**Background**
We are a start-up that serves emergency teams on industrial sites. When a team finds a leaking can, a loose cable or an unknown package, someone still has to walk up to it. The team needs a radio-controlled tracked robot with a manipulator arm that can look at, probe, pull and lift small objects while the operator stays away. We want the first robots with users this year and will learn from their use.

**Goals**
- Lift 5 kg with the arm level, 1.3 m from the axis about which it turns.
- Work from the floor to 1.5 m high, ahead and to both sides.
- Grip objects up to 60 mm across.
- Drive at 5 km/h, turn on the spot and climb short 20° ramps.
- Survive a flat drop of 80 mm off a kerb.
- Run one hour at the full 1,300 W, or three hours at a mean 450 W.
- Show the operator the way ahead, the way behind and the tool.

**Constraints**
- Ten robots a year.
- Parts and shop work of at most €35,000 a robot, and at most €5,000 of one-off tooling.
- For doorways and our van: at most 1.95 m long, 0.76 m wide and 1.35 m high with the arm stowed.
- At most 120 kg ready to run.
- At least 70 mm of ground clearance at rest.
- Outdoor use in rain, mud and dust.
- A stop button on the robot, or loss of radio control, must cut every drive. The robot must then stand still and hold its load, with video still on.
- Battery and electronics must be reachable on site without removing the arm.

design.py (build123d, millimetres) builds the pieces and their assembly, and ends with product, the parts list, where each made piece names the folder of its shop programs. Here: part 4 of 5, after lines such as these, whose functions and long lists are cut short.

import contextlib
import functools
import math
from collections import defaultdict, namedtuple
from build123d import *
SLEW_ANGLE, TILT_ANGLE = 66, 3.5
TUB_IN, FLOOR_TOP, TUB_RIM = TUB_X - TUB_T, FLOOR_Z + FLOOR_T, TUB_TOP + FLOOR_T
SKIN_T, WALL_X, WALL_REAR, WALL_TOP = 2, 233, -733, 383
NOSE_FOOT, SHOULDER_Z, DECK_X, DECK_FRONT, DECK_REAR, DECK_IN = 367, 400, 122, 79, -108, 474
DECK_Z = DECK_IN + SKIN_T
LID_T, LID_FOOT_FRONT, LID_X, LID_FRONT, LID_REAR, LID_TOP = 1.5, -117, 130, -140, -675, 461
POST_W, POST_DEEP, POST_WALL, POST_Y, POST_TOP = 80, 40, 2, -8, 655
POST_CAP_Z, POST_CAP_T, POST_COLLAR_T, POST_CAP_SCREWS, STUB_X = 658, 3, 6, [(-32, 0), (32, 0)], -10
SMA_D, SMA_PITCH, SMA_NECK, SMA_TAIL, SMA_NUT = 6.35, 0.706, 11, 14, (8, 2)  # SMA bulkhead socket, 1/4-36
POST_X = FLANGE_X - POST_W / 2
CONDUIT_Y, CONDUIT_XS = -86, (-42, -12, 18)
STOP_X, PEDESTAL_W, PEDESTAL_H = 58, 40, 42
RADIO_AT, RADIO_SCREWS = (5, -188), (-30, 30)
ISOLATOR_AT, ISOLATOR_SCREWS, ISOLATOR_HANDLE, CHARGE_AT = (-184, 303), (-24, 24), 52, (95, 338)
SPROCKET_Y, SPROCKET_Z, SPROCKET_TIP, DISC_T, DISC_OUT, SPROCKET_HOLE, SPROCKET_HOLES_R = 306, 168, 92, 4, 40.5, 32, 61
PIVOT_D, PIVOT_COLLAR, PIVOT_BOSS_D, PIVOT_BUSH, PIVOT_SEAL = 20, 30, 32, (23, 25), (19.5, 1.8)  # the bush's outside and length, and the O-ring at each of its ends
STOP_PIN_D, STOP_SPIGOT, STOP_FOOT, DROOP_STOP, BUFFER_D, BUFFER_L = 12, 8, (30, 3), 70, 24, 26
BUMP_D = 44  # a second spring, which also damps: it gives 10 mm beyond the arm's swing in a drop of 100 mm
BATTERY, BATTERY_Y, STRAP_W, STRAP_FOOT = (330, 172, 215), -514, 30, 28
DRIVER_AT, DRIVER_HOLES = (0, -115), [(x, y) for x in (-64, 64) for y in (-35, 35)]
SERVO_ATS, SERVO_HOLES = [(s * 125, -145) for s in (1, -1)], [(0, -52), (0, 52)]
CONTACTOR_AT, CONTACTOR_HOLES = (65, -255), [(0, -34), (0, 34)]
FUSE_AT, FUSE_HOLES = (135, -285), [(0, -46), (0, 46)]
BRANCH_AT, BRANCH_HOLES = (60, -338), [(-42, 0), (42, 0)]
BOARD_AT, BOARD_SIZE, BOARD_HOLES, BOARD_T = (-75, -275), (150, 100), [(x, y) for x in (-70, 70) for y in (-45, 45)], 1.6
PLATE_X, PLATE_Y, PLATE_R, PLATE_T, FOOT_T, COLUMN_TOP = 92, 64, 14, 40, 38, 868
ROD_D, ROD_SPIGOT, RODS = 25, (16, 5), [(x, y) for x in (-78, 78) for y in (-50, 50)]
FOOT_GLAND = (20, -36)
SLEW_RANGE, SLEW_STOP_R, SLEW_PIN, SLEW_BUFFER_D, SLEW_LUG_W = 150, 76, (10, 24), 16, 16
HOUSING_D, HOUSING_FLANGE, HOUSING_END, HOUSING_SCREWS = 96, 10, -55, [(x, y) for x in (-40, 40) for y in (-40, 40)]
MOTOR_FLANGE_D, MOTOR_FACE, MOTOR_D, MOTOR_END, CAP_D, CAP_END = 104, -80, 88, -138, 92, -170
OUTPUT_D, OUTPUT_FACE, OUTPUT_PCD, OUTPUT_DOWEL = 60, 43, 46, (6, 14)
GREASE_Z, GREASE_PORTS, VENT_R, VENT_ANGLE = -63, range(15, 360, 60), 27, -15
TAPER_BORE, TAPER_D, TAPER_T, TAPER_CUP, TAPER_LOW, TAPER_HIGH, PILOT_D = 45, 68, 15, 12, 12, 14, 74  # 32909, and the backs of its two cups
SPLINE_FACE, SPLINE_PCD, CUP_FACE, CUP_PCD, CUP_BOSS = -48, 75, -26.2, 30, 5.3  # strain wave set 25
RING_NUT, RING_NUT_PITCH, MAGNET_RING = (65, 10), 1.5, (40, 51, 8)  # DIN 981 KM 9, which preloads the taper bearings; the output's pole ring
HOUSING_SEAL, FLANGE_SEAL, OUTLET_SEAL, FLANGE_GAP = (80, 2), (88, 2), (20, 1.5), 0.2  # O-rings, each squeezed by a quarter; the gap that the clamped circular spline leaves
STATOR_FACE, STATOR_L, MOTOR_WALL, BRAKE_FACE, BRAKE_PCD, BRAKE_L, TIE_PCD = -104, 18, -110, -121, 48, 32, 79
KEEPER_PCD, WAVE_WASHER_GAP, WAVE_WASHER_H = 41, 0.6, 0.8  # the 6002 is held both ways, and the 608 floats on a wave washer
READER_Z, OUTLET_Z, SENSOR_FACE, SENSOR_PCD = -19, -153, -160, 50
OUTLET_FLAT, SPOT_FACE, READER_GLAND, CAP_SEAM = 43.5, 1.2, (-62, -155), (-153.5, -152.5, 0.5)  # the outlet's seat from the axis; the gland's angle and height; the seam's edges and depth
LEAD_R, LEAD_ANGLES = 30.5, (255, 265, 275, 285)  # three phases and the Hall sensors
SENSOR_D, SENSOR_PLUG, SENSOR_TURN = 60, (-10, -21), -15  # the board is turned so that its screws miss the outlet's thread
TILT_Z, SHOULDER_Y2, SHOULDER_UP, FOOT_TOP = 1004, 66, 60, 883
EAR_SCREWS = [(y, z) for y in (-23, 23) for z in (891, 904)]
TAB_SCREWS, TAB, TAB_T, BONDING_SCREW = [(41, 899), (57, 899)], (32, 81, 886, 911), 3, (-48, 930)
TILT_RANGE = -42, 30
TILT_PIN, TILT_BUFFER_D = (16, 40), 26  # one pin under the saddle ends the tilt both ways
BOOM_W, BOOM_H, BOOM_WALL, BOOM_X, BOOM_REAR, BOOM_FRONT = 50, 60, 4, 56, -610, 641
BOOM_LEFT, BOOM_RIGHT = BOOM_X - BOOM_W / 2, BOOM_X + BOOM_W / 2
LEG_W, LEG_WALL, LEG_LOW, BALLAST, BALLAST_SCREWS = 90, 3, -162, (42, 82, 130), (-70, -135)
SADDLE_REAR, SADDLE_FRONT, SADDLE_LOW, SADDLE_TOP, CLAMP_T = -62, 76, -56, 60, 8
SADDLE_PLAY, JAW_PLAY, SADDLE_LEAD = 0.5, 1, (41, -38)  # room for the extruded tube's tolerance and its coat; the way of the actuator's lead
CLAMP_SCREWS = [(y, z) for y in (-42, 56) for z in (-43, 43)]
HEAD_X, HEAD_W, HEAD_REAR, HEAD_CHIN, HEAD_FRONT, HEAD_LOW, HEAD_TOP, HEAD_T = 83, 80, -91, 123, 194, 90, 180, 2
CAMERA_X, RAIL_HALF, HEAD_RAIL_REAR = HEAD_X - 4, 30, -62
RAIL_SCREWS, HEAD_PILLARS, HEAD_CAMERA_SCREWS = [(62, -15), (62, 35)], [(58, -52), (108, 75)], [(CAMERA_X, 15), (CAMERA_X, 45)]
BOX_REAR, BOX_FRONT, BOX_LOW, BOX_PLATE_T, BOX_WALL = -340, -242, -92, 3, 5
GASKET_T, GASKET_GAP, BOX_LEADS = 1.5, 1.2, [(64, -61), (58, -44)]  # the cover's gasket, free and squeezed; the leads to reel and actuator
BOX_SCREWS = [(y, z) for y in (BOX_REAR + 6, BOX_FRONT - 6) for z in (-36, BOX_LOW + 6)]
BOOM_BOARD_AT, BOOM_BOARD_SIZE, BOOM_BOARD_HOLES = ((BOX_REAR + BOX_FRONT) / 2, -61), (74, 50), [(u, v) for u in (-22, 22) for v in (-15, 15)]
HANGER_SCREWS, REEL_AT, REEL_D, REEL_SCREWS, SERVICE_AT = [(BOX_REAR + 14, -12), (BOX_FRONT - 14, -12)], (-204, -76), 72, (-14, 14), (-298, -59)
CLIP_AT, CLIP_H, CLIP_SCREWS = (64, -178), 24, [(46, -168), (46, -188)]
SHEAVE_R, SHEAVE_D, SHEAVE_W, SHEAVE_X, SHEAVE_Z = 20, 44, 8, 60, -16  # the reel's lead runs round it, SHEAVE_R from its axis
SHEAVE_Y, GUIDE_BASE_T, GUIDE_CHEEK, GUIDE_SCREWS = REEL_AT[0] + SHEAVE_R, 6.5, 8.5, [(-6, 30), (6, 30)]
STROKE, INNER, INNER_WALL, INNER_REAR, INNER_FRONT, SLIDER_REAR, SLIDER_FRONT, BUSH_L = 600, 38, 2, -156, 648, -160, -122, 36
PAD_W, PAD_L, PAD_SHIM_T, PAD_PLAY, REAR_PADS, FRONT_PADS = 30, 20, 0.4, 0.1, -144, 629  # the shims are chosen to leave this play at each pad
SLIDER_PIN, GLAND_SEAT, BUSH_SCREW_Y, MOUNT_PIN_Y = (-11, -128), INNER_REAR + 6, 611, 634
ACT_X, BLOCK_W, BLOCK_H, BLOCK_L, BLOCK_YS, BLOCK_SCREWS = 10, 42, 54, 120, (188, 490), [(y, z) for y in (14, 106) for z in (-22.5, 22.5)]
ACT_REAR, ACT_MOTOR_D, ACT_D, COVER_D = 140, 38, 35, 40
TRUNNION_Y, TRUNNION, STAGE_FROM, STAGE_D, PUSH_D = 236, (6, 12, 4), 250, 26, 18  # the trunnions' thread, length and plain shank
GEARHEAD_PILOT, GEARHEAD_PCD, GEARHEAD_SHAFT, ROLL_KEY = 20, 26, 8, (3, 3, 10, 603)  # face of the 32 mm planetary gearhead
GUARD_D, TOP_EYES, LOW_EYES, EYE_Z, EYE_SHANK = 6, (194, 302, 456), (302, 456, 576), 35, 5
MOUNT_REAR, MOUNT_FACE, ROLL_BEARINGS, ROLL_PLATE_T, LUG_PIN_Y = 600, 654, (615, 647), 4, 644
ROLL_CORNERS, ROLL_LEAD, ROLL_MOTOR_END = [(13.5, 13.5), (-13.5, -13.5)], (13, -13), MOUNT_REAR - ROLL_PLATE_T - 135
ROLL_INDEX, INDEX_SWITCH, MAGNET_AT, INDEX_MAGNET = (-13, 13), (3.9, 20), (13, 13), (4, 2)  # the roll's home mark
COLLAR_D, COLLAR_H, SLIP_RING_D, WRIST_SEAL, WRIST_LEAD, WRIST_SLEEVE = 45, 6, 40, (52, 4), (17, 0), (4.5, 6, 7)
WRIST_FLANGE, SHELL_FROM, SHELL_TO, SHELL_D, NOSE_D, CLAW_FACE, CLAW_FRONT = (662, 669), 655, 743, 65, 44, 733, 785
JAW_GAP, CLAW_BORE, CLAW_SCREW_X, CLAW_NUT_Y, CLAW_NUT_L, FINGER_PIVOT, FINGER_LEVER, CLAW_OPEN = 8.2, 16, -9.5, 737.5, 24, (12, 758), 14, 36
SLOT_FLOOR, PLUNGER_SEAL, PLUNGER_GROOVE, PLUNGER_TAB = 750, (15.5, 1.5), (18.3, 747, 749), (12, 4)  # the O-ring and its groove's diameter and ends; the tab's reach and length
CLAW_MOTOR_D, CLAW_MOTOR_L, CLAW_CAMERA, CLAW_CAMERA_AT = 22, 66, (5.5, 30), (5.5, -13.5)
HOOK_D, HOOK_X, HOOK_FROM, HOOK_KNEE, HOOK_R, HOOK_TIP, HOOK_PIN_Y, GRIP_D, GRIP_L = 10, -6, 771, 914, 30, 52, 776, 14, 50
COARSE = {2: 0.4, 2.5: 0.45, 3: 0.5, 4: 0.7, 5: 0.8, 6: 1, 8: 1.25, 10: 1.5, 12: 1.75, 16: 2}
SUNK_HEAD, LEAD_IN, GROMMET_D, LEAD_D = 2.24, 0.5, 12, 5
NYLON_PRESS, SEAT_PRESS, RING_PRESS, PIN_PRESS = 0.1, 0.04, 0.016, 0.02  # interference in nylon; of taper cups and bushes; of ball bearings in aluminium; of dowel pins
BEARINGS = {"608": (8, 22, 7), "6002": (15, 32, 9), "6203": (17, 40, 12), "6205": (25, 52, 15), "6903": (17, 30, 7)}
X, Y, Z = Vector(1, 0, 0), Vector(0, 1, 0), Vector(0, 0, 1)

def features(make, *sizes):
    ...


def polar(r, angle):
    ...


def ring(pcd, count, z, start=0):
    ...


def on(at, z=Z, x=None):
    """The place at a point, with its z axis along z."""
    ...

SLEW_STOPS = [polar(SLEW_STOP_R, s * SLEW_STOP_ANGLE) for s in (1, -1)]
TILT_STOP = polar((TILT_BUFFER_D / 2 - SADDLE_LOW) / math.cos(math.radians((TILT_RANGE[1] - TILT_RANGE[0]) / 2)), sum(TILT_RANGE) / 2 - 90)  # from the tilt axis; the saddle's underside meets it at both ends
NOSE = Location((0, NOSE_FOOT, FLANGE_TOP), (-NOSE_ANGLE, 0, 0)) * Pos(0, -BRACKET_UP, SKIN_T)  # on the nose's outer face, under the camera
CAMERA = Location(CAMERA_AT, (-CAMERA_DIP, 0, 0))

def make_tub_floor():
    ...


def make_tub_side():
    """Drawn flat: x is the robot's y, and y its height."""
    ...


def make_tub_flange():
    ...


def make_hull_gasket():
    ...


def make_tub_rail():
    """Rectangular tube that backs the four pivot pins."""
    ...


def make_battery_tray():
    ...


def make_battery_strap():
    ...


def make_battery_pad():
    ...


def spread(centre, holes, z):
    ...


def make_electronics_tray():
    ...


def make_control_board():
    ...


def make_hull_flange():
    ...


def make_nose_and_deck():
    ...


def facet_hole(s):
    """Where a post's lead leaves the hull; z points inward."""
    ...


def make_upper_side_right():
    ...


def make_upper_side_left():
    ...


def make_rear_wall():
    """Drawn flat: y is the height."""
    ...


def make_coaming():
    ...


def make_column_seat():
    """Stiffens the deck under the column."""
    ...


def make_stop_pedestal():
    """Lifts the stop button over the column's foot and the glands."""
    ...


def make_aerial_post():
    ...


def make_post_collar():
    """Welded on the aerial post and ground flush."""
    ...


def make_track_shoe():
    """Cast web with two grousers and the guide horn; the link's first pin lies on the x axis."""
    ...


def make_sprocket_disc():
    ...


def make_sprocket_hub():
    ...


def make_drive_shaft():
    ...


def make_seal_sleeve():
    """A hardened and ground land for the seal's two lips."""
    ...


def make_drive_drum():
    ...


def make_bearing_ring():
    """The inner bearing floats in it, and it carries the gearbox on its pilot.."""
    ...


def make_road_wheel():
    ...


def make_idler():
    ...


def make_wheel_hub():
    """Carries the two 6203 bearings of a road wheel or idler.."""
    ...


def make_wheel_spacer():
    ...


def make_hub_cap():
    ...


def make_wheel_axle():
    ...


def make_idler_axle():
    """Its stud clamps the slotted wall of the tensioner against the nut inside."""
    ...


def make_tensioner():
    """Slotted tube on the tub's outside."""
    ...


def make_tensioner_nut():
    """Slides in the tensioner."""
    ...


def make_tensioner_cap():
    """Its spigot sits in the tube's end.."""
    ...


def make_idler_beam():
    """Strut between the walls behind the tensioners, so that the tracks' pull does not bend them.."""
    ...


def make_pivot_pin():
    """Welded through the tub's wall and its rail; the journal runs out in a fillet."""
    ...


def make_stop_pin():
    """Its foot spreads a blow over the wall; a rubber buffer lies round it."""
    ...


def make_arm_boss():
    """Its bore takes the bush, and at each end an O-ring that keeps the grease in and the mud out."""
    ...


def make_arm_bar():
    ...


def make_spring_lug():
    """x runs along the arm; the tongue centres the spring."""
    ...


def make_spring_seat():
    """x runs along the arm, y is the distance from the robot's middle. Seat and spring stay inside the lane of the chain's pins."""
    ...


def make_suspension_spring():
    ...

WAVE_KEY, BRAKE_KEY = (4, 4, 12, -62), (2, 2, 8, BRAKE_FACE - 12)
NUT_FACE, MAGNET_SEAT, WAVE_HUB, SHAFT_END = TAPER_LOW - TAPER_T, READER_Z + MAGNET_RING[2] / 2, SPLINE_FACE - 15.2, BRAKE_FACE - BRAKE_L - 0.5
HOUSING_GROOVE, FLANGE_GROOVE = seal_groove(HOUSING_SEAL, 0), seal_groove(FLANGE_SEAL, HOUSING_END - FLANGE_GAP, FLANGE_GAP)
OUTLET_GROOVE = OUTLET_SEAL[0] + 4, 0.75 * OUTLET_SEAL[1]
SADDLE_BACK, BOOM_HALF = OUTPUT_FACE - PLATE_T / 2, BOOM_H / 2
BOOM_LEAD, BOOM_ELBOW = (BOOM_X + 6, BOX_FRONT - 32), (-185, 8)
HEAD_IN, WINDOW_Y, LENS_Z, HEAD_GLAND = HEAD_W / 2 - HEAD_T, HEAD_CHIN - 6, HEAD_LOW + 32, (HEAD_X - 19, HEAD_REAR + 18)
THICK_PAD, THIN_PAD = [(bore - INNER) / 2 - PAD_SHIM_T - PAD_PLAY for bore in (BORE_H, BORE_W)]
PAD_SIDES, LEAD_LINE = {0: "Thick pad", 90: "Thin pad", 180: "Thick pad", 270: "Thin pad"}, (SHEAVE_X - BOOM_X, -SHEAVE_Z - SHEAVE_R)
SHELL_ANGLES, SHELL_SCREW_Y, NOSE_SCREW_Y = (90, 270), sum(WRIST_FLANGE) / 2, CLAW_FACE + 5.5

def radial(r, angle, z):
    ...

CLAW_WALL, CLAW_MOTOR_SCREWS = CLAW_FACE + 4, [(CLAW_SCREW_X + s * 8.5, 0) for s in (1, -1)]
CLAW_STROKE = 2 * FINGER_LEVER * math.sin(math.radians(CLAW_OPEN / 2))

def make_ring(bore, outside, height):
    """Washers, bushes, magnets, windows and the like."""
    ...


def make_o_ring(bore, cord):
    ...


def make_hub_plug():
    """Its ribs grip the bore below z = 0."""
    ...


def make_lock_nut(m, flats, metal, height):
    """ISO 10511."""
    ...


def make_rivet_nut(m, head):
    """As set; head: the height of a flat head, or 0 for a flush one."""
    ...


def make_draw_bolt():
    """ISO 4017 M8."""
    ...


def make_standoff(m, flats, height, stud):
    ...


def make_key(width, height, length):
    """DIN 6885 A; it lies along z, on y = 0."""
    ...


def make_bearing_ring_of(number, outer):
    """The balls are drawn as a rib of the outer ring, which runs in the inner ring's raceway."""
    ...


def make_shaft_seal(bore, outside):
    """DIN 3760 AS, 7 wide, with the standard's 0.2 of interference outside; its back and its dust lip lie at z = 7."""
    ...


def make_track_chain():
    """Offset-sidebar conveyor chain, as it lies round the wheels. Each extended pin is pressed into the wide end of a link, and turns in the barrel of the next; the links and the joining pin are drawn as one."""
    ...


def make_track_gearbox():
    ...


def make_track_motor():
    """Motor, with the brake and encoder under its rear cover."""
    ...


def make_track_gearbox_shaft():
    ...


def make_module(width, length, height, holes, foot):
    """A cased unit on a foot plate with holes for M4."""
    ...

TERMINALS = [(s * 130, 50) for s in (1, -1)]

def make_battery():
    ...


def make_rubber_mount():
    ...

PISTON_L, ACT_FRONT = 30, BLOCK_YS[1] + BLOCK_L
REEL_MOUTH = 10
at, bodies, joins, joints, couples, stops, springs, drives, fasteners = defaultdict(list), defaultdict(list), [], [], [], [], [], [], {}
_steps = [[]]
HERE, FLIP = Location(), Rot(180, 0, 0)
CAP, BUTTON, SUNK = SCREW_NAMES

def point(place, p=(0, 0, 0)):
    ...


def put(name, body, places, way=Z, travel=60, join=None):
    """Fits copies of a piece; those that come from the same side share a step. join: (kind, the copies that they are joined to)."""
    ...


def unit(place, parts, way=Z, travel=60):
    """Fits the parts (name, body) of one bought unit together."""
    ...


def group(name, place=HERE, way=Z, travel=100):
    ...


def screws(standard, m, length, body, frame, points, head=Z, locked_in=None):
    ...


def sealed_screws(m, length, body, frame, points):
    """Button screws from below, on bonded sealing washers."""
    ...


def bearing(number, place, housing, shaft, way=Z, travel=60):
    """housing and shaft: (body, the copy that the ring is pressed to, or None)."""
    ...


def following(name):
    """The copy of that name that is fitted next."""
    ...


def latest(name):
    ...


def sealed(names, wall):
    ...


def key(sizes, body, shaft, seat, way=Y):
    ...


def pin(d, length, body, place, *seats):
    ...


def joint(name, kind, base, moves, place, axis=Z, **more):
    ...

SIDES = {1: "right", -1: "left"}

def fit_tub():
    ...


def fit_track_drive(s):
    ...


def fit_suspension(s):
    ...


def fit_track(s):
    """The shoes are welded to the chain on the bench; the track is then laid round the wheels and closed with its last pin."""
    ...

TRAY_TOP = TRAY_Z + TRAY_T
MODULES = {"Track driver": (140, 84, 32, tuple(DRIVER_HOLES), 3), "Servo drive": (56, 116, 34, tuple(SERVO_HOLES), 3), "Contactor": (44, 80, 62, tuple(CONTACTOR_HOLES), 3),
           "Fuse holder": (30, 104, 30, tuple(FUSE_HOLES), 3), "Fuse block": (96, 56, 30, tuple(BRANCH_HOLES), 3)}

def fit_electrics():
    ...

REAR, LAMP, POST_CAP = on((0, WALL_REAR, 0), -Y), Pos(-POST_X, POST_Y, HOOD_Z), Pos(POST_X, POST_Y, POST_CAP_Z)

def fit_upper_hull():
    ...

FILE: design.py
SENSOR = Location((0, 0, SENSOR_FACE), (0, 0, SENSOR_TURN))

def fit_joint_drive(name, plate, fixed, angle, base, output, spout, **motion):
    """Builds the drive on its plate; the output is turned by the angle."""
    out, rotor = fixed * Rot(0, 0, angle), f"{name} rotor"
    taper = [("Bearing 32909 cup", base), ("Bearing 32909 cone", output)]
    cups = [unit(fixed * Pos(0, 0, TAPER_HIGH), taper)[0]]
    put("Seal 60x75x7", base, fixed * Pos(0, 0, PLATE_T - 7), join=("press", plate))
    spindle = put("Joint spindle", output, out, travel=80)
    cups += [unit(fixed * Pos(0, 0, TAPER_LOW) * FLIP, taper)[0]]
    joins.extend([cup, plate, "press"] for cup in cups)
    put("Ring nut", output, out * Pos(0, 0, NUT_FACE) * FLIP, join=("glue", spindle))
    put("Magnet ring", output, out * Pos(0, 0, MAGNET_SEAT - MAGNET_RING[2]), -Z, join=("glue", spindle))
    with group(f"{name} housing", fixed, -Z):
        housing = put("Gear housing", base, fixed)
        put("Housing seal", base, fixed * Pos(0, 0, HOUSING_GROOVE[2] / 2), travel=20)
    screws(CAP, 6, 20, base, fixed, spread((0, 0), HOUSING_SCREWS, -HOUSING_FLANGE), -Z)
    sealed(put("Angle reader", base, fixed * on((0, SPOT_FACE - HOUSING_D / 2, READER_Z), -Y)), housing)
    cup, disc = put("Flexspline", output, out, -Z), CUP_FACE - CUP_BOSS - 4
    put("Clamp disc", output, out * Pos(0, 0, disc), -Z)
    screws(CAP, 6, 20, output, out, ring(CUP_PCD, 8, disc, 22.5), -Z, spindle)  # class 12.9, as the reducer's maker asks: they hold 210 N m
    put("Circular spline", base, fixed, -Z)
    with group(rotor, fixed, -Z):
        flange = put("Motor flange", base, fixed)
        put("Flange seal", base, fixed * Pos(0, 0, (FLANGE_GROOVE[2] + HOUSING_END) / 2), travel=20)
        bearing("6002", fixed * Pos(0, 0, MOTOR_FACE), (base, flange), (rotor, following("Rotor shaft")), -Z)
        put("Washer M4", base, [fixed * Pos(p) for p in ring(KEEPER_PCD, 2, MOTOR_FACE - 1)], -Z)
        screws(BUTTON, 4, 8, base, fixed, ring(KEEPER_PCD, 2, MOTOR_FACE - 1), -Z, flange)
        with group(f"{rotor} shaft", fixed, -Z):
            shaft = put("Rotor shaft", rotor, fixed)
            magnets = put("Motor rotor", rotor, fixed * Pos(0, 0, STATOR_FACE - 1), join=("glue", shaft))
            bearing("608", fixed * Pos(0, 0, MOTOR_WALL - BEARINGS["608"][2]), (base, None), (rotor, shaft), -Z)
        put("Circlip 15", rotor, fixed * Pos(0, 0, MOTOR_FACE + BEARINGS["6002"][2]), join=("snap", shaft))
        key(WAVE_KEY, rotor, fixed, 3, [Y * 8, Z * 30])
        wave = put("Wave generator", rotor, fixed)
        put("Washer M4", rotor, fixed * Pos(0, 0, SPLINE_FACE))
        screws(CAP, 4, 8, rotor, fixed, [(0, 0, SPLINE_FACE + 1)], locked_in=shaft)
    screws(CAP, 4, 35, base, fixed, ring(SPLINE_PCD, 12, MOTOR_FACE + 5), -Z)
    for port in GREASE_PORTS:
        screws(BUTTON, 4, 6, base, fixed * radial(MOTOR_FLANGE_D / 2, port, GREASE_Z), [(0, 0, 0)], locked_in=flange)
    with group(f"{name} stator", fixed, -Z):
        tube = put("Motor tube", base, fixed)
        put("Wave washer", base, fixed * Pos(0, 0, MOTOR_WALL - BEARINGS["608"][2] - WAVE_WASHER_GAP))
        stator = put("Motor stator", base, fixed, join=("glue", tube))
    sealed(tube, flange)
    key(BRAKE_KEY, rotor, fixed, 2.8, [Y * 6, Z * -40])
    unit(fixed, [("Brake", base), ("Brake disc", rotor)], -Z)
    screws(CAP, 3, 40, base, fixed, ring(BRAKE_PCD, 3, BRAKE_FACE - BRAKE_L, 90), -Z)
    put("Sensor magnet", rotor, fixed * Pos(0, 0, SHAFT_END - 2.5), -Z, join=("glue", shaft))
    with group(f"{name} cap", fixed, -Z):
        cap = put("Motor cap", base, fixed)
        put("Sensor board", base, fixed * SENSOR)
        screws(CAP, 3, 6, base, fixed * SENSOR, ring(SENSOR_PCD, 3, BOARD_T, 30))
        outlet = fixed * on((0, -OUTLET_FLAT, OUTLET_Z), -Y, Y.cross(spout))
        put("Outlet seal", base, outlet * Pos(0, 0, -OUTLET_GROOVE[1] / 2), travel=20)
        put("Motor outlet", base, outlet)
        put("Reader gland", base, fixed * radial(CAP_D / 2 - SPOT_FACE, *READER_GLAND))
        put("Vent", base, fixed * on((*polar(VENT_R, VENT_ANGLE), CAP_END), -Z))
    sealed([tube, *screws(CAP, 5, 90, base, fixed, ring(TIE_PCD, 4, CAP_END + 10, 45), -Z)], cap)
    pin(*OUTPUT_DOWEL, output, [out * on(p, -Z) for p in ring(OUTPUT_PCD, 2, OUTPUT_FACE + OUTPUT_DOWEL[0], 90)], spindle)
    joint(name, "hinge", base, output, fixed * Pos(0, 0, PLATE_T / 2), range=[limit - angle for limit in motion["range"]])
    joint(rotor, "hinge", base, rotor, fixed * Pos(0, 0, STATOR_FACE))
    couples.append({"follows": rotor, "drive": name, "ratio": -160, "between": [wave, cup], "unit": True})
    drives.append({"joint": name, "by": [stator, magnets], "rated": 87, "peak": 120, "speed": motion["speed"], "brake": True})  # the servo drive's current limit sets the peak


SLEW, COLUMN = Rot(0, 0, SLEW_ANGLE), Pos(0, 0, COLUMN_TOP - PLATE_T)
SHOULDER, BOOM = SLEW * on((-PLATE_T / 2, 0, TILT_Z), X), SLEW * Pos(0, 0, TILT_Z) * Rot(TILT_ANGLE, 0, 0)
ALONG, ACTUATOR, TOOL = BOOM * on((BOOM_X, 0, 0), Y), BOOM * on((ACT_X, 0, 0), Y), BOOM * Pos(BOOM_X, 0, 0)
beside = lambda x: BOOM * on((x, 0, 0), X)  # x forward, y up


def fit_column():
    with group("slew drive", travel=200):
        top = put("Column top", "hull", COLUMN)
        pins = [pin(*SLEW_PIN, "hull", on((*p, COLUMN_TOP + SLEW_PIN[1] / 2), -Z), top) for p in SLEW_STOPS]
        buffers = [put("Slew buffer", "hull", Pos(*p, COLUMN_TOP), join=("glue", seat)) for p, seat in zip(SLEW_STOPS, pins)]
        fit_joint_drive("slew", top, COLUMN, SLEW_ANGLE, "hull", "shoulder", -Z, range=(-SLEW_RANGE, SLEW_RANGE), speed=30)
    screws(CAP, 10, 50, "hull", HERE, spread((0, 0), RODS, COLUMN_TOP - 11))
    foot = put("Shoulder foot", "shoulder", SLEW)
    sealed(foot, latest("Joint spindle"))
    stops.extend({"joint": "slew", "at": s * SLEW_RANGE - SLEW_ANGLE, "between": [foot, buffer]} for s, buffer in zip((-1, 1), buffers))
    screws(SUNK, 6, 20, "shoulder", SLEW, ring(OUTPUT_PCD, 6, FOOT_TOP))
    with group("tilt drive"):
        plate = put("Shoulder plate", "shoulder", SHOULDER)
        tilt_pin = pin(*TILT_PIN, "shoulder", SHOULDER * on((*TILT_STOP, PLATE_T + TILT_PIN[1] / 2), -Z), plate)
        tilt_buffer = put("Tilt buffer", "shoulder", SHOULDER * Pos(*TILT_STOP, PLATE_T), join=("glue", tilt_pin))
        fit_joint_drive("tilt", plate, SHOULDER, TILT_ANGLE, "shoulder", "boom", -X, range=TILT_RANGE, speed=15)
    screws(CAP, 6, 55, "shoulder", SLEW, [(PLATE_T / 2, *p) for p in EAR_SCREWS], X)
    put("Shoulder tab", "shoulder", SLEW * on((PLATE_T / 2, 0, 0), X))
    screws(BUTTON, 6, 12, "shoulder", SLEW, [(PLATE_T / 2 + TAB_T, *p) for p in TAB_SCREWS], X)
    screws(SUNK, 8, 12, "shoulder", SLEW, [(PLATE_T / 2, *BONDING_SCREW)], X)
    saddle = put("Saddle", "boom", BOOM, X)
    sealed(saddle, latest("Joint spindle"))
    stops.extend({"joint": "tilt", "at": limit - TILT_ANGLE, "between": [saddle, tilt_buffer]} for limit in TILT_RANGE)
    screws(SUNK, 6, 16, "boom", beside(BOOM_LEFT), ring(OUTPUT_PCD, 6, 0))


def fit_actuator():
    with group("actuator", BOOM, -X):
        rear = put("Motor block", "boom", ACTUATOR)
        case, stage, rod = unit(ACTUATOR, [("Actuator case", "boom"), ("Actuator stage", "actuator stage"), ("Actuator rod", "inner boom")], -Z, 480)
        put("Trunnion", "boom", [ACTUATOR * on((s * (BLOCK_W / 2 - 0.2), 0, TRUNNION_Y), X * s) for s in SIDES], travel=20, join=("glue", case))
        cover = put("Actuator cover", "boom", ACTUATOR, travel=370, join=("glue", rear))
        front = put("Guide block", "boom", ACTUATOR, travel=180, join=("glue", cover))
        for name, s, ys in (("Top guard", -1, TOP_EYES), ("Low guard", 1, LOW_EYES)):
            seats = [rear if y < BLOCK_YS[0] + BLOCK_L else cover if y < BLOCK_YS[1] else front for y in ys]
            eyes = [put("Long eye" if seat == cover else "Short eye", "boom", ACTUATOR * on((0, 0, y), Y * s), join=("glue", seat)) for y, seat in zip(ys, seats)]
            put(name, "boom", ACTUATOR * Pos(0, s * EYE_Z, 0), Z, 300, ("glue", *eyes))
    screws(CAP, 4, 45, "boom", ACTUATOR, [(1 - BLOCK_W / 2, v, start + y) for start in BLOCK_YS for y, v in BLOCK_SCREWS], -X)
    joint("extension", "slide", "boom", "inner boom", ALONG * Pos(0, 0, BOOM_FRONT), range=[0, STROKE])
    joint("actuator stage", "slide", "boom", "actuator stage", ACTUATOR * Pos(0, 0, ACT_FRONT), range=[0, STROKE / 2])
    couples.append({"follows": "actuator stage", "drive": "extension", "ratio": 0.5, "between": [stage, rod], "unit": True})
    drives.append({"joint": "extension", "by": [case, rod], "rated": 500, "peak": 800, "speed": 20})  # the boom board stops it at 250 N; with the hook raised 219 N tips the robot, so a lower limit is still to be set


def fit_pads(body, y, rear):
    """Each shim lies on the side of its pad that doesn't slide."""
    for angle, name in PAD_SIDES.items():
        face = ALONG * Rot(0, 0, angle) * Pos(0, INNER / 2, y)
        t = THICK_PAD if name == "Thick pad" else THIN_PAD
        for layer, height in [("Pad shim", 0), (name, PAD_SHIM_T)] if rear else [(name, PAD_PLAY), ("Pad shim", PAD_PLAY + t)]:
            put(layer, body, face * Pos(0, height, 0), [Y * 8, Z * -80])


def fit_inner_boom():
    plate = MOUNT_REAR - ROLL_PLATE_T
    with group("inner boom", ALONG, Z, 830):
        mount = put("Wrist mount", "inner boom", ALONG)
        bearing("6903", ALONG * Pos(0, 0, ROLL_BEARINGS[0]), ("inner boom", mount), ("wrist", None), -Z)
        bearing("6903", ALONG * Pos(0, 0, ROLL_BEARINGS[1]), ("inner boom", mount), ("wrist", None))
        put("Index switch", "inner boom", ALONG * Pos(*ROLL_INDEX, MOUNT_FACE) * FLIP, -Z, join=("glue", mount))
        brushes, rings = unit(ALONG, [("Slip ring brushes", "inner boom"), ("Slip ring", "wrist")])
        put("Seal 45x52x4", "wrist", ALONG * Pos(0, 0, SHELL_FROM), join=("press", following("Wrist shell")))
        with group("wrist spindle", ALONG, Z, 70):
            spindle = put("Wrist spindle", "wrist", ALONG)
            put("Index magnet", "wrist", ALONG * Pos(*MAGNET_AT, WRIST_FLANGE[0]), Z, 20, ("glue", spindle))
            put("Wrist sleeve", "wrist", ALONG * Pos(*WRIST_LEAD, WRIST_FLANGE[0]), Z, 20, ("glue", spindle))
        joins.extend([[brushes, mount, "glue"], [rings, spindle, "glue"]])
        put("Circlip 17", "wrist", ALONG * Pos(0, 0, ROLL_BEARINGS[0] - 1), -Z, join=("snap", spindle))
        with group("roll motor", ALONG, -Z):
            motor = unit(ALONG, [("Roll motor", "inner boom"), ("Roll motor shaft", "wrist")])
            put("Roll plate", "inner boom", ALONG * Pos(0, 0, plate))
            screws(SUNK, 3, 10, "inner boom", ALONG, ring(GEARHEAD_PCD, 4, MOUNT_REAR, 45))
        screws(CAP, 3, 10, "inner boom", ALONG, spread((0, 0), ROLL_CORNERS, plate), -Z)
        put("Lead sleeve", "inner boom", ALONG * Pos(*ROLL_LEAD, plate), -Z, 70, ("press", mount))
        put("Index sleeve", "inner boom", ALONG * Pos(*ROLL_INDEX, plate), -Z, 70, ("press", mount))
        tube = put("Inner tube", "inner boom", ALONG, -Z, 200)
        pin(4, 6, "inner boom", [ALONG * on((0, s * INNER / 2, MOUNT_PIN_Y), Y * -s) for s in SIDES], tube, mount)
        with group("guide bush", ALONG, -Z, 820):
            bush = put("Guide bush", "boom", ALONG)
            put("Wiper", "boom", ALONG * Pos(0, 0, BOOM_FRONT + 4 - GASKET_T), travel=20, join=("glue", bush))
        fit_pads("boom", FRONT_PADS, False)
        with group("slider", ALONG, -Z):
            put("Slider", "inner boom", ALONG)
            put("Gland nut M12", "inner boom", ALONG * Pos(*LEAD_LINE, GLAND_SEAT - 3) * FLIP, travel=20)
            put("Lead gland", "inner boom", ALONG * Pos(*LEAD_LINE, GLAND_SEAT))
        pin(5, 50, "inner boom", ALONG * on((SLIDER_PIN[0], -25, SLIDER_PIN[1]), Y), tube)  # through both walls of the tube and of the slider
        fit_pads("inner boom", REAR_PADS, True)
    for s in SIDES:
        screws(BUTTON, 4, 8, "boom", BOOM, [(BOOM_X, BUSH_SCREW_Y, s * BOOM_HALF)], Z * s)
    pin(5, 28, "inner boom", ACTUATOR * on((-14, 0, LUG_PIN_Y), X), mount)
    joint("roll", "hinge", "inner boom", "wrist", ALONG * Pos(0, 0, MOUNT_FACE), range=[-180, 180])
    drives.append({"joint": "roll", "by": motor, "rated": 5, "peak": 6, "speed": 120, "brake": True})


def fit_claw():
    shell = put("Wrist shell", "wrist", ALONG)
    for angle in SHELL_ANGLES:
        screws(CAP, 3, 10, "wrist", ALONG * radial(30, angle, SHELL_SCREW_Y), [(0, 0, 0)])
    axis = ALONG * Pos(CLAW_SCREW_X, 0, 0)
    with group("claw", ALONG):
        head = put("Claw head", "wrist", ALONG)
        motor = unit(axis, [("Claw motor", "wrist"), ("Claw motor screw", "claw screw")], -Z)
        screws(CAP, 2, 6, "wrist", ALONG, [(*CLAW_MOTOR_SCREWS[0], CLAW_WALL - 2.2)])
        sealed(screws(CAP, 2, 20, "wrist", ALONG, [(*CLAW_MOTOR_SCREWS[1], SLOT_FLOOR)]), head)
        put("Plunger seal", "wrist", ALONG * Pos(HOOK_X, 0, sum(PLUNGER_GROOVE[1:]) / 2))
        nut = put("Claw nut", "claw nut", ALONG * Pos(HOOK_X, 0, 0))
        put("Claw camera", "wrist", ALONG * Pos(*CLAW_CAMERA_AT, CLAW_FRONT - CLAW_CAMERA[1]), join=("glue", head))
        with group("hook", ALONG):
            hook = put("Hook", "wrist", TOOL)
            put("Grip sleeve", "wrist", ALONG * Pos(HOOK_X, 0, HOOK_KNEE - HOOK_R - GRIP_L), -Z, 130, ("glue", hook))
            put("Hook bush", "wrist", ALONG * Pos(HOOK_X, 0, 0), -Z, join=("glue", hook))
        pin(3, 36, "wrist", TOOL * on((HOOK_X, HOOK_PIN_Y, 18), -Z), head)
        put("Finger", "finger", TOOL, X)
        pin(5, 36, "wrist", TOOL * on((*FINGER_PIVOT, 18), -Z), head)
    sealed(head, shell)
    for s in SIDES:
        screws(CAP, 3, 8, "wrist", ALONG, [(0, s * 24.5, NOSE_SCREW_Y)], Y * s)
    joint("claw", "hinge", "wrist", "finger", TOOL * Pos(*FINGER_PIVOT), -Z, range=[0, CLAW_OPEN])
    joint("claw nut", "slide", "wrist", "claw nut", axis * Pos(0, 0, CLAW_NUT_Y), range=[0, round(CLAW_STROKE, 2)])
    joint("claw screw", "hinge", "wrist", "claw screw", axis * Pos(0, 0, CLAW_FACE))
    couples.append({"follows": "claw screw", "drive": "claw nut", "ratio": -360 / COARSE[5], "between": [motor[1], nut]})
    drives.append({"joint": "claw", "by": motor, "rated": 10, "peak": 12, "speed": 7})


def fit_boom():
    with group("boom", BOOM, X):
        tube = put("Boom tube", "boom", BOOM)
        cap = put("Boom cap", "boom", ALONG * Pos(0, 0, BOOM_REAR), -Z, join=("weld", tube))
        put("Tail leg", "boom", BOOM, -Z, join=("weld", tube, cap))
        put("Ballast", "boom", BOOM, -Z, 140)
        screws(BUTTON, 6, 16, "boom", BOOM, [(BOOM_X, BOOM_REAR + LEG_W, z) for z in BALLAST_SCREWS], Y)
        put("Lead elbow", "boom", BOOM * on((BOOM_LEFT, *BOOM_ELBOW), -X, Y))
        put("Lead clip", "boom", BOOM)
        screws(BUTTON, 4, 30, "boom", BOOM, spread((0, 0), CLIP_SCREWS, BOOM_HALF + CLIP_H))
        axle = BOOM * on((SHEAVE_X, SHEAVE_Y, SHEAVE_Z), X)
        with group("lead guide", BOOM, -Z, 60):
            guide = put("Lead guide", "boom", BOOM)
            put("Sheave", "sheave", axle, Y)
            put("Pin 5x16", "boom", axle * Pos(0, 0, -8), -Z, 26, ("glue", guide))
        screws(BUTTON, 4, 10, "boom", BOOM, spread((SHEAVE_X, SHEAVE_Y), GUIDE_SCREWS, -BOOM_HALF - GUIDE_BASE_T), -Z)
        joint("sheave", "hinge", "boom", "sheave", axle)
        with group("tail box", BOOM, -Z):
            frame = put("Box frame", "boom", BOOM)
            put("Cable seal", "boom", BOOM * on((*BOOM_LEAD, -BOOM_HALF - BOX_WALL), -Z), [Z * 15, X * -50], join=("press", frame))
            put("Cable seal", "boom", [BOOM * on((x, BOX_FRONT, z), Y) for x, z in BOX_LEADS], travel=20, join=("press", frame))
            sealed(put("Box hanger", "boom", beside(BOOM_RIGHT)), frame)
            put("Cable reel", "boom", beside(BOOM_RIGHT) * Pos(*REEL_AT), -Z)
            screws(BUTTON, 4, 10, "boom", beside(BOOM_RIGHT), spread((0, 0), BOX_SCREWS, BOX_PLATE_T) + spread(REEL_AT, [(u, 0) for u in REEL_SCREWS], BOX_PLATE_T))
            put("Service socket", "boom", beside(BOOM_RIGHT) * Pos(*SERVICE_AT, BOX_PLATE_T))
        screws(BUTTON, 4, 8, "boom", beside(BOOM_RIGHT), spread((0, 0), HANGER_SCREWS, BOX_PLATE_T))
        cover, holes = beside(BOOM_LEFT), spread(BOOM_BOARD_AT, BOOM_BOARD_HOLES, 0)
        with group("box cover", BOOM, -X):
            plate = put("Box cover", "boom", cover)
            put("Box gasket", "boom", cover * Pos(0, 0, BOX_PLATE_T), join=("glue", plate))
            put("Spacer M3x10", "boom", [cover * Pos(u, v, BOX_PLATE_T) for u, v, _ in holes])
            sealed_screws(3, 8, "boom", cover, holes)
            put("Boom board", "boom", cover * Pos(*BOOM_BOARD_AT, BOX_PLATE_T + 10))
            screws(CAP, 3, 6, "boom", cover * Pos(0, 0, BOX_PLATE_T + 10 + BOARD_T), holes)
        screws(BUTTON, 4, 10, "boom", cover, spread((0, 0), BOX_SCREWS, 0), -Z)
        fit_actuator()
        fit_inner_boom()
        fit_claw()
    put("Clamp plate", "boom", beside(BOOM_RIGHT))
    screws(SUNK, 8, 25, "boom", beside(BOOM_RIGHT), spread((0, 0), CLAMP_SCREWS, CLAMP_T))


def fit_head():
    floor, gland = HEAD_LOW + HEAD_T, BOOM * Pos(*HEAD_GLAND, HEAD_LOW)
    put("Head rail", "boom", BOOM)
    screws(CAP, 6, 16, "boom", BOOM, spread((0, 0), RAIL_SCREWS, SADDLE_TOP + 5.5))
    with group("head", BOOM):
        tray = put("Head tray", "boom", BOOM)
        _steps[-1][-1] = {"put": [put("Head seal", "boom", BOOM, join=("glue", tray))], "in_place": "wound"}
        put("Window", "boom", BOOM * on((CAMERA_X, WINDOW_Y, LENS_Z), -Y), join=("glue", tray))
        put("Zoom camera", "boom", BOOM, travel=100)
        screws(BUTTON, 4, 8, "boom", BOOM, spread((0, 0), HEAD_CAMERA_SCREWS, HEAD_LOW), -Z)
        put("Lead elbow", "boom", gland * FLIP)
        put("Panel nut M16", "boom", gland * Pos(0, 0, HEAD_T), travel=100)
    put("Standoff M4x86", "boom", [BOOM * Pos(*p, floor) for p in HEAD_PILLARS], travel=100)
    put("Head hood", "boom", BOOM, travel=100)
    screws(BUTTON, 4, 8, "boom", BOOM, spread((0, 0), HEAD_PILLARS, HEAD_TOP))


fit_tub()
for hand in SIDES:
    fit_track_drive(hand)
    fit_suspension(hand)
    fit_track(hand)
fit_electrics()
fit_upper_hull()
fit_column()
fit_boom()
fit_head()

FITTINGS = {"Foot gland": (16, 1.5, 8, 20, 19, 24, 8), "Conduit fitting": (20, 1.5, 8, 24, 23, 64, 10), "Charge socket": (16, 1, 10, 22, 20, 14),
            "Angle reader": (10, 1, 20.3, 13, 11, 14), "Reader gland": (8, 1.25, 6, 11, 10.5, 15, 3), "Lead gland": (12, 1.5, 8, 15, 14.5, 19, LEAD_D), "Service socket": (20, 1, 6, 46, 44, 14), "Vent": (12, 1.5, 8, 22, 20, 10)}
O_RINGS = {"Pivot seal": PIVOT_SEAL, "Housing seal": HOUSING_SEAL, "Flange seal": FLANGE_SEAL, "Outlet seal": OUTLET_SEAL, "Plunger seal": PLUNGER_SEAL}
ELBOWS = {"Motor outlet": (20, 1.5, 9, 26), "Lead elbow": (16, 1, 6, 20)}


def threads(make, *sizes):
    found = features(make, *sizes)
    return {"threads": [{"male": False, "d": h.d, "pitch": h.pitch, "from": [round(v, 3) for v in h.at], "to": [round(v, 3) for v in h.at + h.way * h.depth]} for h in found["holes"] if h.pitch]
            + [{"male": True, "d": t.d, "pitch": t.pitch, "from": [0, 0, t.start], "to": [0, 0, t.end]} for t in found["threads"]]}


def made(material, finish, *names, **more):
    return {name: {"folder": name.lower().replace(" ", "_"), "material": material, "finish": finish, **more} for name in names}


def bought(sold_as, material, finish, grams=None, **more):
    return {"bought": sold_as, "material": material, "finish": finish, **({"grams": grams} if grams else {}), **more}


def run(body, frame, *points):
    return [(body, Vector(*point(frame, p))) for p in points]


def cable(d, *runs, finish="black rubber"):
    """The first and last point only give the ends their direction."""
    path = [p for part in runs for p in part]
    way = lambda a, b, c: (b - a).normalized() + (c - b).normalized()
    ways = [path[1][1] - path[0][1], *[way(a[1], b[1], c[1]) for a, b, c in zip(path[1:], path[2:], path[3:-1])], path[-1][1] - path[-2][1]]
    return {"d": d, "finish": finish, "through": [[body, [round(v, 1) for v in p], [round(v, 3) for v in w.normalized()]] for (body, p), w in zip(path[1:-1], ways)]}


def rising(x, y, *heights):
    return [(x, y, z) for z in heights]


def jumper(d, start, *between, end, finish="black rubber"):
    """A lead in the hull that leaves one terminal upward and comes down on another."""
    return cable(d, run("hull", HERE, (*start[:2], start[2] - 1), start, *between, end, (*end[:2], end[2] - 1)), finish=finish)


def joint_leads(body, frame):
    """Three phases of 1.5 mm2 and the Hall sensors; the brake; the sensor board; the angle reader, through its gland. All end on the outlet's contacts, inside the cap."""
    mouth, (angle, z), brake = ELBOWS["Motor outlet"][2] - OUTLET_FLAT, READER_GLAND, BRAKE_FACE - BRAKE_L + 2
    gland = [(*polar(CAP_D / 2 - SPOT_FACE + k, angle), z) for k in (FITTINGS["Reader gland"][5] + 1, -12)]
    return [*[cable(2.5, run(body, frame, (x / 2, mouth - 1, OUTLET_Z), (x / 2, mouth, OUTLET_Z + 1), (0.8 * x, y - 0.5, OUTLET_Z + 11), *rising(x, y, BRAKE_FACE, STATOR_FACE - 5, STATOR_FACE)))
              for x, y in [polar(LEAD_R, angle) for angle in LEAD_ANGLES]],
            cable(2, run(body, frame, *[(0, y, brake) for y in (mouth - 1, mouth, -28, 0)])),
            cable(2, run(body, frame, (-2, mouth - 1, OUTLET_Z - 3), (-2, mouth, OUTLET_Z - 3), (-8, -29.5, SENSOR_FACE + 5.5), *[point(SENSOR, (SENSOR_PLUG[0], SENSOR_PLUG[1] + v, 2.8)) for v in (-3, 0)])),
            cable(3, run(body, frame, (0, 0, READER_Z), (0, SPOT_FACE - HOUSING_D / 2 - 14, READER_Z), (0, -72, READER_Z - 13), (8, -60, MOTOR_FACE), (*polar(66, angle), z + 34), (*polar(72, angle), z + 11),
                         *gland, (9, -26, z), (4, mouth + 4, z), (4, mouth, z), (4, mouth - 1, z)))]


RED, OUTLET_Y, OUTLET_L, ELBOW_L = "red rubber", -OUTLET_FLAT - ELBOWS["Motor outlet"][3] / 2, ELBOWS["Motor outlet"][3], ELBOWS["Lead elbow"][3]
top_of = lambda name, centre, u=0, v=0: (centre[0] + u, centre[1] + v, TRAY_TOP + MODULES[name][2])
out_of = lambda name, centre, u=0, v=0: rising(centre[0] + u, centre[1] + v, TRAY_TOP + MODULES[name][2] - 1, TRAY_TOP + MODULES[name][2])
on_board = lambda u, v: (BOARD_AT[0] + u, BOARD_AT[1] + v, TRAY_TOP + 10 + BOARD_T)
PLUS, MINUS = [(x, BATTERY_Y + y, FLOOR_TOP + SKIN_T + BATTERY[2] + 14) for x, y in TERMINALS]
switch_stud = lambda s, *ys: [(ISOLATOR_AT[0] - 6 * s, y, ISOLATOR_AT[1] + 5 * s) for y in ys]
SWITCH_BACK, GLAND_TOP = WALL_REAR + 45, DECK_Z + FITTINGS["Conduit fitting"][5]
THROUGH_GLAND = WALL_TOP - 10, DECK_IN - 40, GLAND_TOP, GLAND_TOP + 15
BOARD_PLUGS = {"supply": (64, -26), "boom": (64, 2), "contactor": (64, 22), "stop": (52, 42), "track": (30, 42), "slew": (10, 42), "tilt": (-10, 42), "head": (-48, 42),
               "lamp": (-66, 22), "camera": (-66, 4), "radio": (-66, -20)}
BOOM_PLUGS = {"supply": (2, -19), "extension": (-32, 0), "reel": (32, 0), "service": (-10, 20)}
plug = lambda name, *heights: rising(*on_board(*BOARD_PLUGS[name])[:2], on_board(0, 0)[2] - 1, on_board(0, 0)[2], *heights)
through_facet = lambda s: [point(facet_hole(s), (0, 0, k)) for k in (60, 4, -6, -14)]
boom_plug = lambda name: [(BOOM_LEFT + BOX_PLATE_T + 10 + BOARD_T + k, BOOM_BOARD_AT[0] + BOOM_PLUGS[name][0], BOOM_BOARD_AT[1] + BOOM_PLUGS[name][1]) for k in (-1, 0)]
cables = [
    jumper(8, PLUS, (132, -425, 352), (135, -380, 300), end=top_of("Fuse holder", FUSE_AT, 0, -28), finish=RED),
    cable(8, run("hull", HERE, *out_of("Fuse holder", FUSE_AT, 0, 28), (70, -300, 240), (-120, -385, 250), (-190, -450, 260), (-190, -590, 285), *switch_stud(1, SWITCH_BACK + 15, SWITCH_BACK, WALL_REAR)), finish=RED),
    cable(8, run("hull", HERE, *switch_stud(-1, WALL_REAR, SWITCH_BACK), (-184, -610, 262), (-190, -450, 235), (-120, -375, 225), (20, -310, 222), *out_of("Contactor", CONTACTOR_AT, 0, -15)[::-1]), finish=RED),
    jumper(8, top_of("Contactor", CONTACTOR_AT, 0, 15), (52, -195, 215), end=top_of("Track driver", DRIVER_AT, 15, -30), finish=RED),
    jumper(8, MINUS, (-125, -420, 352), (-80, -340, 300), (-25, -200, 215), end=top_of("Track driver", DRIVER_AT, -15, -30)),
    cable(8, run("hull", HERE, (*MINUS[:2], MINUS[2] - 6), (MINUS[0] + 9, MINUS[1], MINUS[2] - 6), (-70, -440, 325), (-20, -400, 290), *out_of("Fuse block", BRANCH_AT, -26, -16)[::-1])),
    jumper(8, top_of("Contactor", CONTACTOR_AT, -11, -20), (52, -310, 204), end=top_of("Fuse block", BRANCH_AT, -10, -16), finish=RED),
    jumper(8, top_of("Contactor", CONTACTOR_AT, 12, 18), (76, -292, 222), end=top_of("Fuse block", BRANCH_AT, 8, -16), finish=RED),
    jumper(8, top_of("Fuse holder", FUSE_AT, -9, 26), (108, -305, 186), end=top_of("Fuse block", BRANCH_AT, 26, -16), finish=RED),
    cable(6, run("hull", HERE, (CHARGE_AT[0], WALL_REAR, CHARGE_AT[1]), (CHARGE_AT[0], WALL_REAR + 8, CHARGE_AT[1]), (92, -600, 335), (90, -430, 325), (88, -350, 240), *out_of("Fuse block", BRANCH_AT, 26, 16)[::-1])),
    jumper(6, top_of("Fuse block", BRANCH_AT, 8, 16), (104, -250, 200), end=top_of("Servo drive", SERVO_ATS[0], 0, -35)),
    jumper(6, top_of("Fuse block", BRANCH_AT, -10, 16), (10, -280, 200), (-85, -215, 205), end=top_of("Servo drive", SERVO_ATS[1], 0, -35)),
    cable(5, run("hull", HERE, *plug("supply"), (12, -312, 172), *out_of("Fuse block", BRANCH_AT, -26, 16)[::-1])),
    *[cable(10, run("hull", HERE, *out_of("Track driver", DRIVER_AT, s * 40, 30), (s * 70, -50, 195), (s * 140, 0, SPROCKET_Z + 5), (s * 150, SPROCKET_Y - 278, SPROCKET_Z), (s * 150, 100, SPROCKET_Z))) for s in SIDES],
    cable(4, run("hull", HERE, *plug("contactor"), (12, -268, 160), (43, -255, 150), (50, -255, 150))),
    cable(4, run("hull", HERE, *plug("stop", 180), (20, -170, 300), *rising(STOP_X, CONDUIT_Y, DECK_Z - 60, DECK_Z + PEDESTAL_H - 48, DECK_Z))),
    cable(4, run("hull", HERE, *plug("track"), (-32, -180, 175), *out_of("Track driver", DRIVER_AT, -30, -5)[::-1])),
    cable(4, run("hull", HERE, *plug("slew"), (-10, -205, 190), (80, -170, 195), *out_of("Servo drive", SERVO_ATS[0], -10, -5)[::-1])),
    cable(4, run("hull", HERE, *plug("tilt"), (-100, -195, 178), *out_of("Servo drive", SERVO_ATS[1], 10, -5)[::-1])),
    cable(5, run("hull", HERE, *plug("radio", 200), (-70, -250, 340), *rising(RADIO_AT[0] - 3, RADIO_AT[1], LID_TOP - 30, LID_TOP, LID_TOP + 1))),
    cable(LEAD_D, run("hull", HERE, *plug("lamp", 190), (-165, -130, 300), *through_facet(-1), (-POST_X, POST_Y, 520), (-POST_X, POST_Y, POST_TOP - 34), (-POST_X, POST_Y + 16, POST_TOP - 16),
                 (-POST_X, POST_Y + POST_DEEP / 2 + 2, POST_TOP - 16), (-POST_X, 40, POST_TOP - 16))),
    cable(LEAD_D, run("hull", HERE, *rising(RADIO_AT[0] + 3, RADIO_AT[1], LID_TOP + 1, LID_TOP, LID_TOP - 30), (70, -160, 370), (140, -60, 350), *through_facet(1), (POST_X + 20, POST_Y, 485), (POST_X - 24, POST_Y, 535), (POST_X + 18, POST_Y, 585)),
          run("hull", POST_CAP, *rising(STUB_X, 0, -SMA_TAIL - 12, -SMA_TAIL, 0))),
    cable(LEAD_D, run("hull", HERE, *plug("camera", 190), (-100, -100, 280), (0, 90, 340)), run("hull", NOSE, *rising(0, 0, -30, -6, 3, 12)), run("hull", CAMERA, *rising(0, -32, -21, 0))),
    cable(8, run("hull", HERE, *out_of("Servo drive", SERVO_ATS[0], 0, 30), (125, -115, 200), (60, -55, 340), *rising(*FOOT_GLAND, DECK_IN - 60, DECK_IN - 20, DECK_Z + FOOT_T + 25, DECK_Z + FOOT_T + 40), (10, -48, 605)), run("hull", COLUMN, *rising(0, OUTLET_Y, OUTLET_Z - OUTLET_L, OUTLET_Z))),
    cable(10, run("hull", HERE, *plug("head", 190), (-70, -125, 290), *rising(CONDUIT_XS[0], CONDUIT_Y, *THROUGH_GLAND), (-48, -149, 653), (-32, -200, 754)), run("shoulder", HERE, (26, -228, 832), (99, -219, 891), (170, -169, 951)),
          run("boom", BOOM, (18, -246, 36), *[(CLIP_AT[0], CLIP_AT[1] + v, BOOM_HALF + CLIP_H - 10) for v in (-34, -20, 12)], *[(HEAD_GLAND[0], HEAD_GLAND[1] + v, HEAD_LOW - ELBOW_L / 2) for v in (-ELBOW_L, 0)])),
    cable(10, run("hull", HERE, *plug("boom", 190), (-30, -130, 290), *rising(CONDUIT_XS[1], CONDUIT_Y, *THROUGH_GLAND), (4, -108, 606), (70, -165, 668)), run("shoulder", HERE, (172, -220, 696), (262, -194, 754), (238, -108, 828)),
          run("boom", BOOM, *rising(BOOM_LEFT - ELBOW_L / 2, BOOM_ELBOW[0], BOOM_ELBOW[1] - 70, BOOM_ELBOW[1] - ELBOW_L, BOOM_ELBOW[1]))),

    cable(10, run("hull", HERE, *out_of("Servo drive", SERVO_ATS[1], 0, 30), (-125, -115, 200), (-20, -80, 300), *rising(CONDUIT_XS[2], CONDUIT_Y, *THROUGH_GLAND), (30, -116, 586), (76, -205, 630), (150, -304, 694)), run("shoulder", HERE, (184, -333, 815), (122, -268, 912)),
          run("shoulder", SHOULDER, (-OUTLET_L, OUTLET_Y, OUTLET_Z), (0, OUTLET_Y, OUTLET_Z))),
    *joint_leads("hull", COLUMN),
    *joint_leads("shoulder", SHOULDER),
    cable(4, run("boom", BOOM, *rising(*HEAD_GLAND, HEAD_LOW, HEAD_LOW + 6), (70, -55, HEAD_LOW + 30), (CAMERA_X, -5, HEAD_LOW + 30), (CAMERA_X, 0, HEAD_LOW + 30))),
    cable(LEAD_D, run("boom", BOOM, (BOOM_LEFT, *BOOM_ELBOW), (BOOM_LEFT + 6, *BOOM_ELBOW), (54, -203, 12), (61, -250, 6), *rising(*BOOM_LEAD, -20, -38), (62, -281, -70), *boom_plug("supply")[::-1])),
    cable(LEAD_D, run("boom", BOOM, *boom_plug("extension"), (58, -306, -52), *[(BOX_LEADS[1][0], BOX_FRONT + v, BOX_LEADS[1][1]) for v in (-16, 3)], (45, REEL_AT[0] - 10, -35.5), (42, -150, -35),
                      *[(SADDLE_LEAD[0], y, SADDLE_LEAD[1]) for y in (SADDLE_REAR - 10, SADDLE_REAR, SADDLE_FRONT - 10, SADDLE_FRONT)], (27, 108, -26), (ACT_X, ACT_REAR, -8), (ACT_X, ACT_REAR + 10, -8))),
    cable(LEAD_D, run("boom", BOOM, *boom_plug("reel"), *[(BOX_LEADS[0][0], y, BOX_LEADS[0][1]) for y in (BOX_FRONT - 10, BOX_FRONT + 6, REEL_AT[0])])),
    cable(3, run("boom", BOOM, *boom_plug("service"), (BOOM_RIGHT - 3, *SERVICE_AT), (BOOM_RIGHT, *SERVICE_AT))),
    cable(LEAD_D, run("boom", BOOM, *rising(SHEAVE_X, REEL_AT[0], REEL_AT[1], REEL_AT[1] + REEL_D / 2 - REEL_MOUTH, SHEAVE_Z - 4),
                      *[(SHEAVE_X, SHEAVE_Y + u, SHEAVE_Z + v) for u, v in [*[polar(SHEAVE_R, angle) for angle in range(180, 89, -15)], (4, SHEAVE_R)]]),
          run("inner boom", ALONG, *rising(*LEAD_LINE, SLIDER_REAR, SLIDER_FRONT, SLIDER_FRONT + 20), *rising(0, 0, 300, ROLL_MOTOR_END, MOUNT_REAR))),
    *[cable(2, run("inner boom", ALONG, (0, 0, MOUNT_REAR), (0.45 * x, 0.45 * y, ROLL_MOTOR_END), (0.96 * x, 0.96 * y, ROLL_MOTOR_END - 6), *rising(x, y, ROLL_MOTOR_END + 20, MOUNT_REAR, end, end + 1)))
      for (x, y), end in ((ROLL_LEAD, MOUNT_FACE), (ROLL_INDEX, MOUNT_FACE - INDEX_SWITCH[1]))],
    cable(2, run("wrist", ALONG, *rising(WRIST_LEAD[0], 1.1, WRIST_FLANGE[0] - 1, *WRIST_FLANGE), (11, 1, 683), (CLAW_SCREW_X + CLAW_MOTOR_D / 2, 0, 686), (CLAW_SCREW_X, 0, 686))),
    cable(2, run("wrist", ALONG, *rising(WRIST_LEAD[0], -1.1, WRIST_FLANGE[0] - 1, *WRIST_FLANGE), *rising(*CLAW_CAMERA_AT, CLAW_FACE - 10, CLAW_FRONT - CLAW_CAMERA[1], CLAW_FRONT))),
]


if __name__ == "__main__":
    assembly = Compound(children=[
        *[place * make_tub_floor() for place in at["Tub floor"]],  # Tub floor
        *[place * make_tub_side() for place in at["Tub side"]],  # Tub side
        *[place * make_tub_rail() for place in at["Tub rail"]],  # Tub rail
        *[place * make_pivot_pin() for place in at["Pivot pin"]],  # Pivot pin
        *[place * make_stop_pin() for place in at["Stop pin"]],  # Stop pin
        *[place * make_spring_seat() for place in at["Spring seat"]],  # Spring seat
        *[place * make_battery_tray() for place in at["Battery tray"]],  # Battery tray
        *[place * make_tub_flange() for place in at["Tub flange"]],  # Tub flange
        *[place * make_rivet_nut(5, 1) for place in at["Rivet nut M5"]],  # Rivet nut M5
        *[place * make_idler_beam() for place in at["Idler beam"]],  # Idler beam
        *[place * make_tensioner() for place in at["Tensioner"]],  # Tensioner
        *[place * make_tensioner_nut() for place in at["Tensioner nut"]],  # Tensioner nut
        *[place * make_tensioner_cap() for place in at["Tensioner cap"]],  # Tensioner cap
        *[place * make_drive_drum() for place in at["Drive drum"]],  # Drive drum
        *[place * make_drive_shaft() for place in at["Drive shaft"]],  # Drive shaft
        *[place * make_bearing_ring() for place in at["Bearing ring"]],  # Bearing ring
        *[place * make_bearing_ring_of("6205", True) for place in at["Bearing 6205 outer ring"]],  # Bearing 6205 outer ring
        *[place * make_bearing_ring_of("6205", False) for place in at["Bearing 6205 inner ring"]],  # Bearing 6205 inner ring
        *[place * make_key(6, 6, 45) for place in at["Key 6x6x45"]],  # Key 6x6x45
        *[place * make_track_motor() for place in at["Track motor"]],  # Track motor
        *[place * make_track_gearbox() for place in at["Track gearbox"]],  # Track gearbox
        *[place * make_track_gearbox_shaft() for place in at["Track gearbox shaft"]],  # Track gearbox shaft
        *[place * make_ring(8.4, 28, 4) for place in at["End washer M8"]],  # End washer M8
        *[place * make_seal_sleeve() for place in at["Seal sleeve"]],  # Seal sleeve
        *[place * make_shaft_seal(30, 47) for place in at["Seal 30x47x7"]],  # Seal 30x47x7
        *[place * make_key(8, 7, 50) for place in at["Key 8x7x50"]],  # Key 8x7x50
        *[place * make_idler_axle() for place in at["Idler axle"]],  # Idler axle
        *[place * make_ring(STOP_PIN_D + 0.05, BUFFER_D, BUFFER_L) for place in at["Buffer"]],  # Buffer
        *[place * make_ring(STOP_PIN_D + 0.05, BUMP_D, BUFFER_L) for place in at["Bump buffer"]],  # Bump buffer
        *[place * make_draw_bolt() for place in at["Draw bolt"]],  # Draw bolt
        *[place * make_arm_bar() for place in at["Arm bar"]],  # Arm bar
        *[place * make_arm_boss() for place in at["Arm boss"]],  # Arm boss
        *[place * make_wheel_axle() for place in at["Wheel axle"]],  # Wheel axle
        *[place * make_spring_lug() for place in at["Spring lug"]],  # Spring lug
        *[place * make_ring(PIVOT_D, PIVOT_BUSH[0] + SEAT_PRESS, PIVOT_BUSH[1]) for place in at["Bush 20x23x25"]],  # Bush 20x23x25
        *[place * make_o_ring(*PIVOT_SEAL) for place in at["Pivot seal"]],  # Pivot seal
        *[place * make_ring(9, 28, 3) for place in at["Washer M8"]],  # Washer M8
        *[place * make_suspension_spring() for place in at["Suspension spring"]],  # Suspension spring
        *[place * make_track_chain() for place in at["Track chain"]],  # Track chain
        *[place * make_sprocket_hub() for place in at["Sprocket hub"]],  # Sprocket hub
        *[place * make_sprocket_disc() for place in at["Sprocket disc"]],  # Sprocket disc
        *[place * make_ring(10.5, 30, 4) for place in at["End washer M10"]],  # End washer M10
        *[place * make_hub_plug() for place in at["Hub plug"]],  # Hub plug
        *[place * make_road_wheel() for place in at["Road wheel"]],  # Road wheel
        *[place * make_wheel_hub() for place in at["Wheel hub"]],  # Wheel hub
        *[place * make_bearing_ring_of("6203", True) for place in at["Bearing 6203 outer ring"]],  # Bearing 6203 outer ring
        *[place * make_bearing_ring_of("6203", False) for place in at["Bearing 6203 inner ring"]],  # Bearing 6203 inner ring
        *[place * make_wheel_spacer() for place in at["Wheel spacer"]],  # Wheel spacer
        *[place * make_hub_cap() for place in at["Hub cap"]],  # Hub cap
        *[place * make_idler() for place in at["Idler"]],  # Idler
        *[place * make_track_shoe() for place in at["Track shoe"]],  # Track shoe
        *[place * make_rubber_mount() for place in at["Rubber mount"]],  # Rubber mount
        *[place * make_electronics_tray() for place in at["Electronics tray"]],  # Electronics tray
        *[place * make_module(*MODULES["Track driver"]) for place in at["Track driver"]],  # Track driver
        *[place * make_module(*MODULES["Servo drive"]) for place in at["Servo drive"]],  # Servo drive
        *[place * make_module(*MODULES["Contactor"]) for place in at["Contactor"]],  # Contactor
        *[place * make_module(*MODULES["Fuse holder"]) for place in at["Fuse holder"]],  # Fuse holder
        *[place * make_module(*MODULES["Fuse block"]) for place in at["Fuse block"]],  # Fuse block
        *[place * make_standoff(3, 5.5, 10, 6) for place in at["Standoff M3x10"]],  # Standoff M3x10
        *[place * make_control_board() for place in at["Control board"]],  # Control board
        *[place * make_battery() for place in at["Battery"]],  # Battery
        *[place * make_battery_strap() for place in at["Battery strap"]],  # Battery strap
        *[place * make_battery_pad() for place in at["Battery pad"]],  # Battery pad
        *[place * make_lock_nut(5, 8, 4.7, 6.2) for place in at["Nut M5"]],  # Nut M5
        *[place * make_hull_gasket() for place in at["Hull gasket"]],  # Hull gasket
        *[place * make_ring(5.3, 10, 1) for place in at["Washer M5"]],  # Washer M5
        *[place * make_hull_flange() for place in at["Hull flange"]],  # Hull flange
        *[place * make_nose_and_deck() for place in at["Nose and deck"]],  # Nose and deck
        *[place * make_upper_side_right() for place in at["Upper side right"]],  # Upper side right
        *[place * make_upper_side_left() for place in at["Upper side left"]],  # Upper side left
        *[place * make_rear_wall() for place in at["Rear wall"]],  # Rear wall
        *[place * make_coaming() for place in at["Coaming"]],  # Coaming
        *[place * make_column_seat() for place in at["Column seat"]],  # Column seat
        *[place * make_stop_pedestal() for place in at["Stop pedestal"]],  # Stop pedestal
        *[place * make_aerial_post() for place in at["Aerial post"]],  # Aerial post
        *[place * make_post_collar() for place in at["Post collar"]],  # Post collar
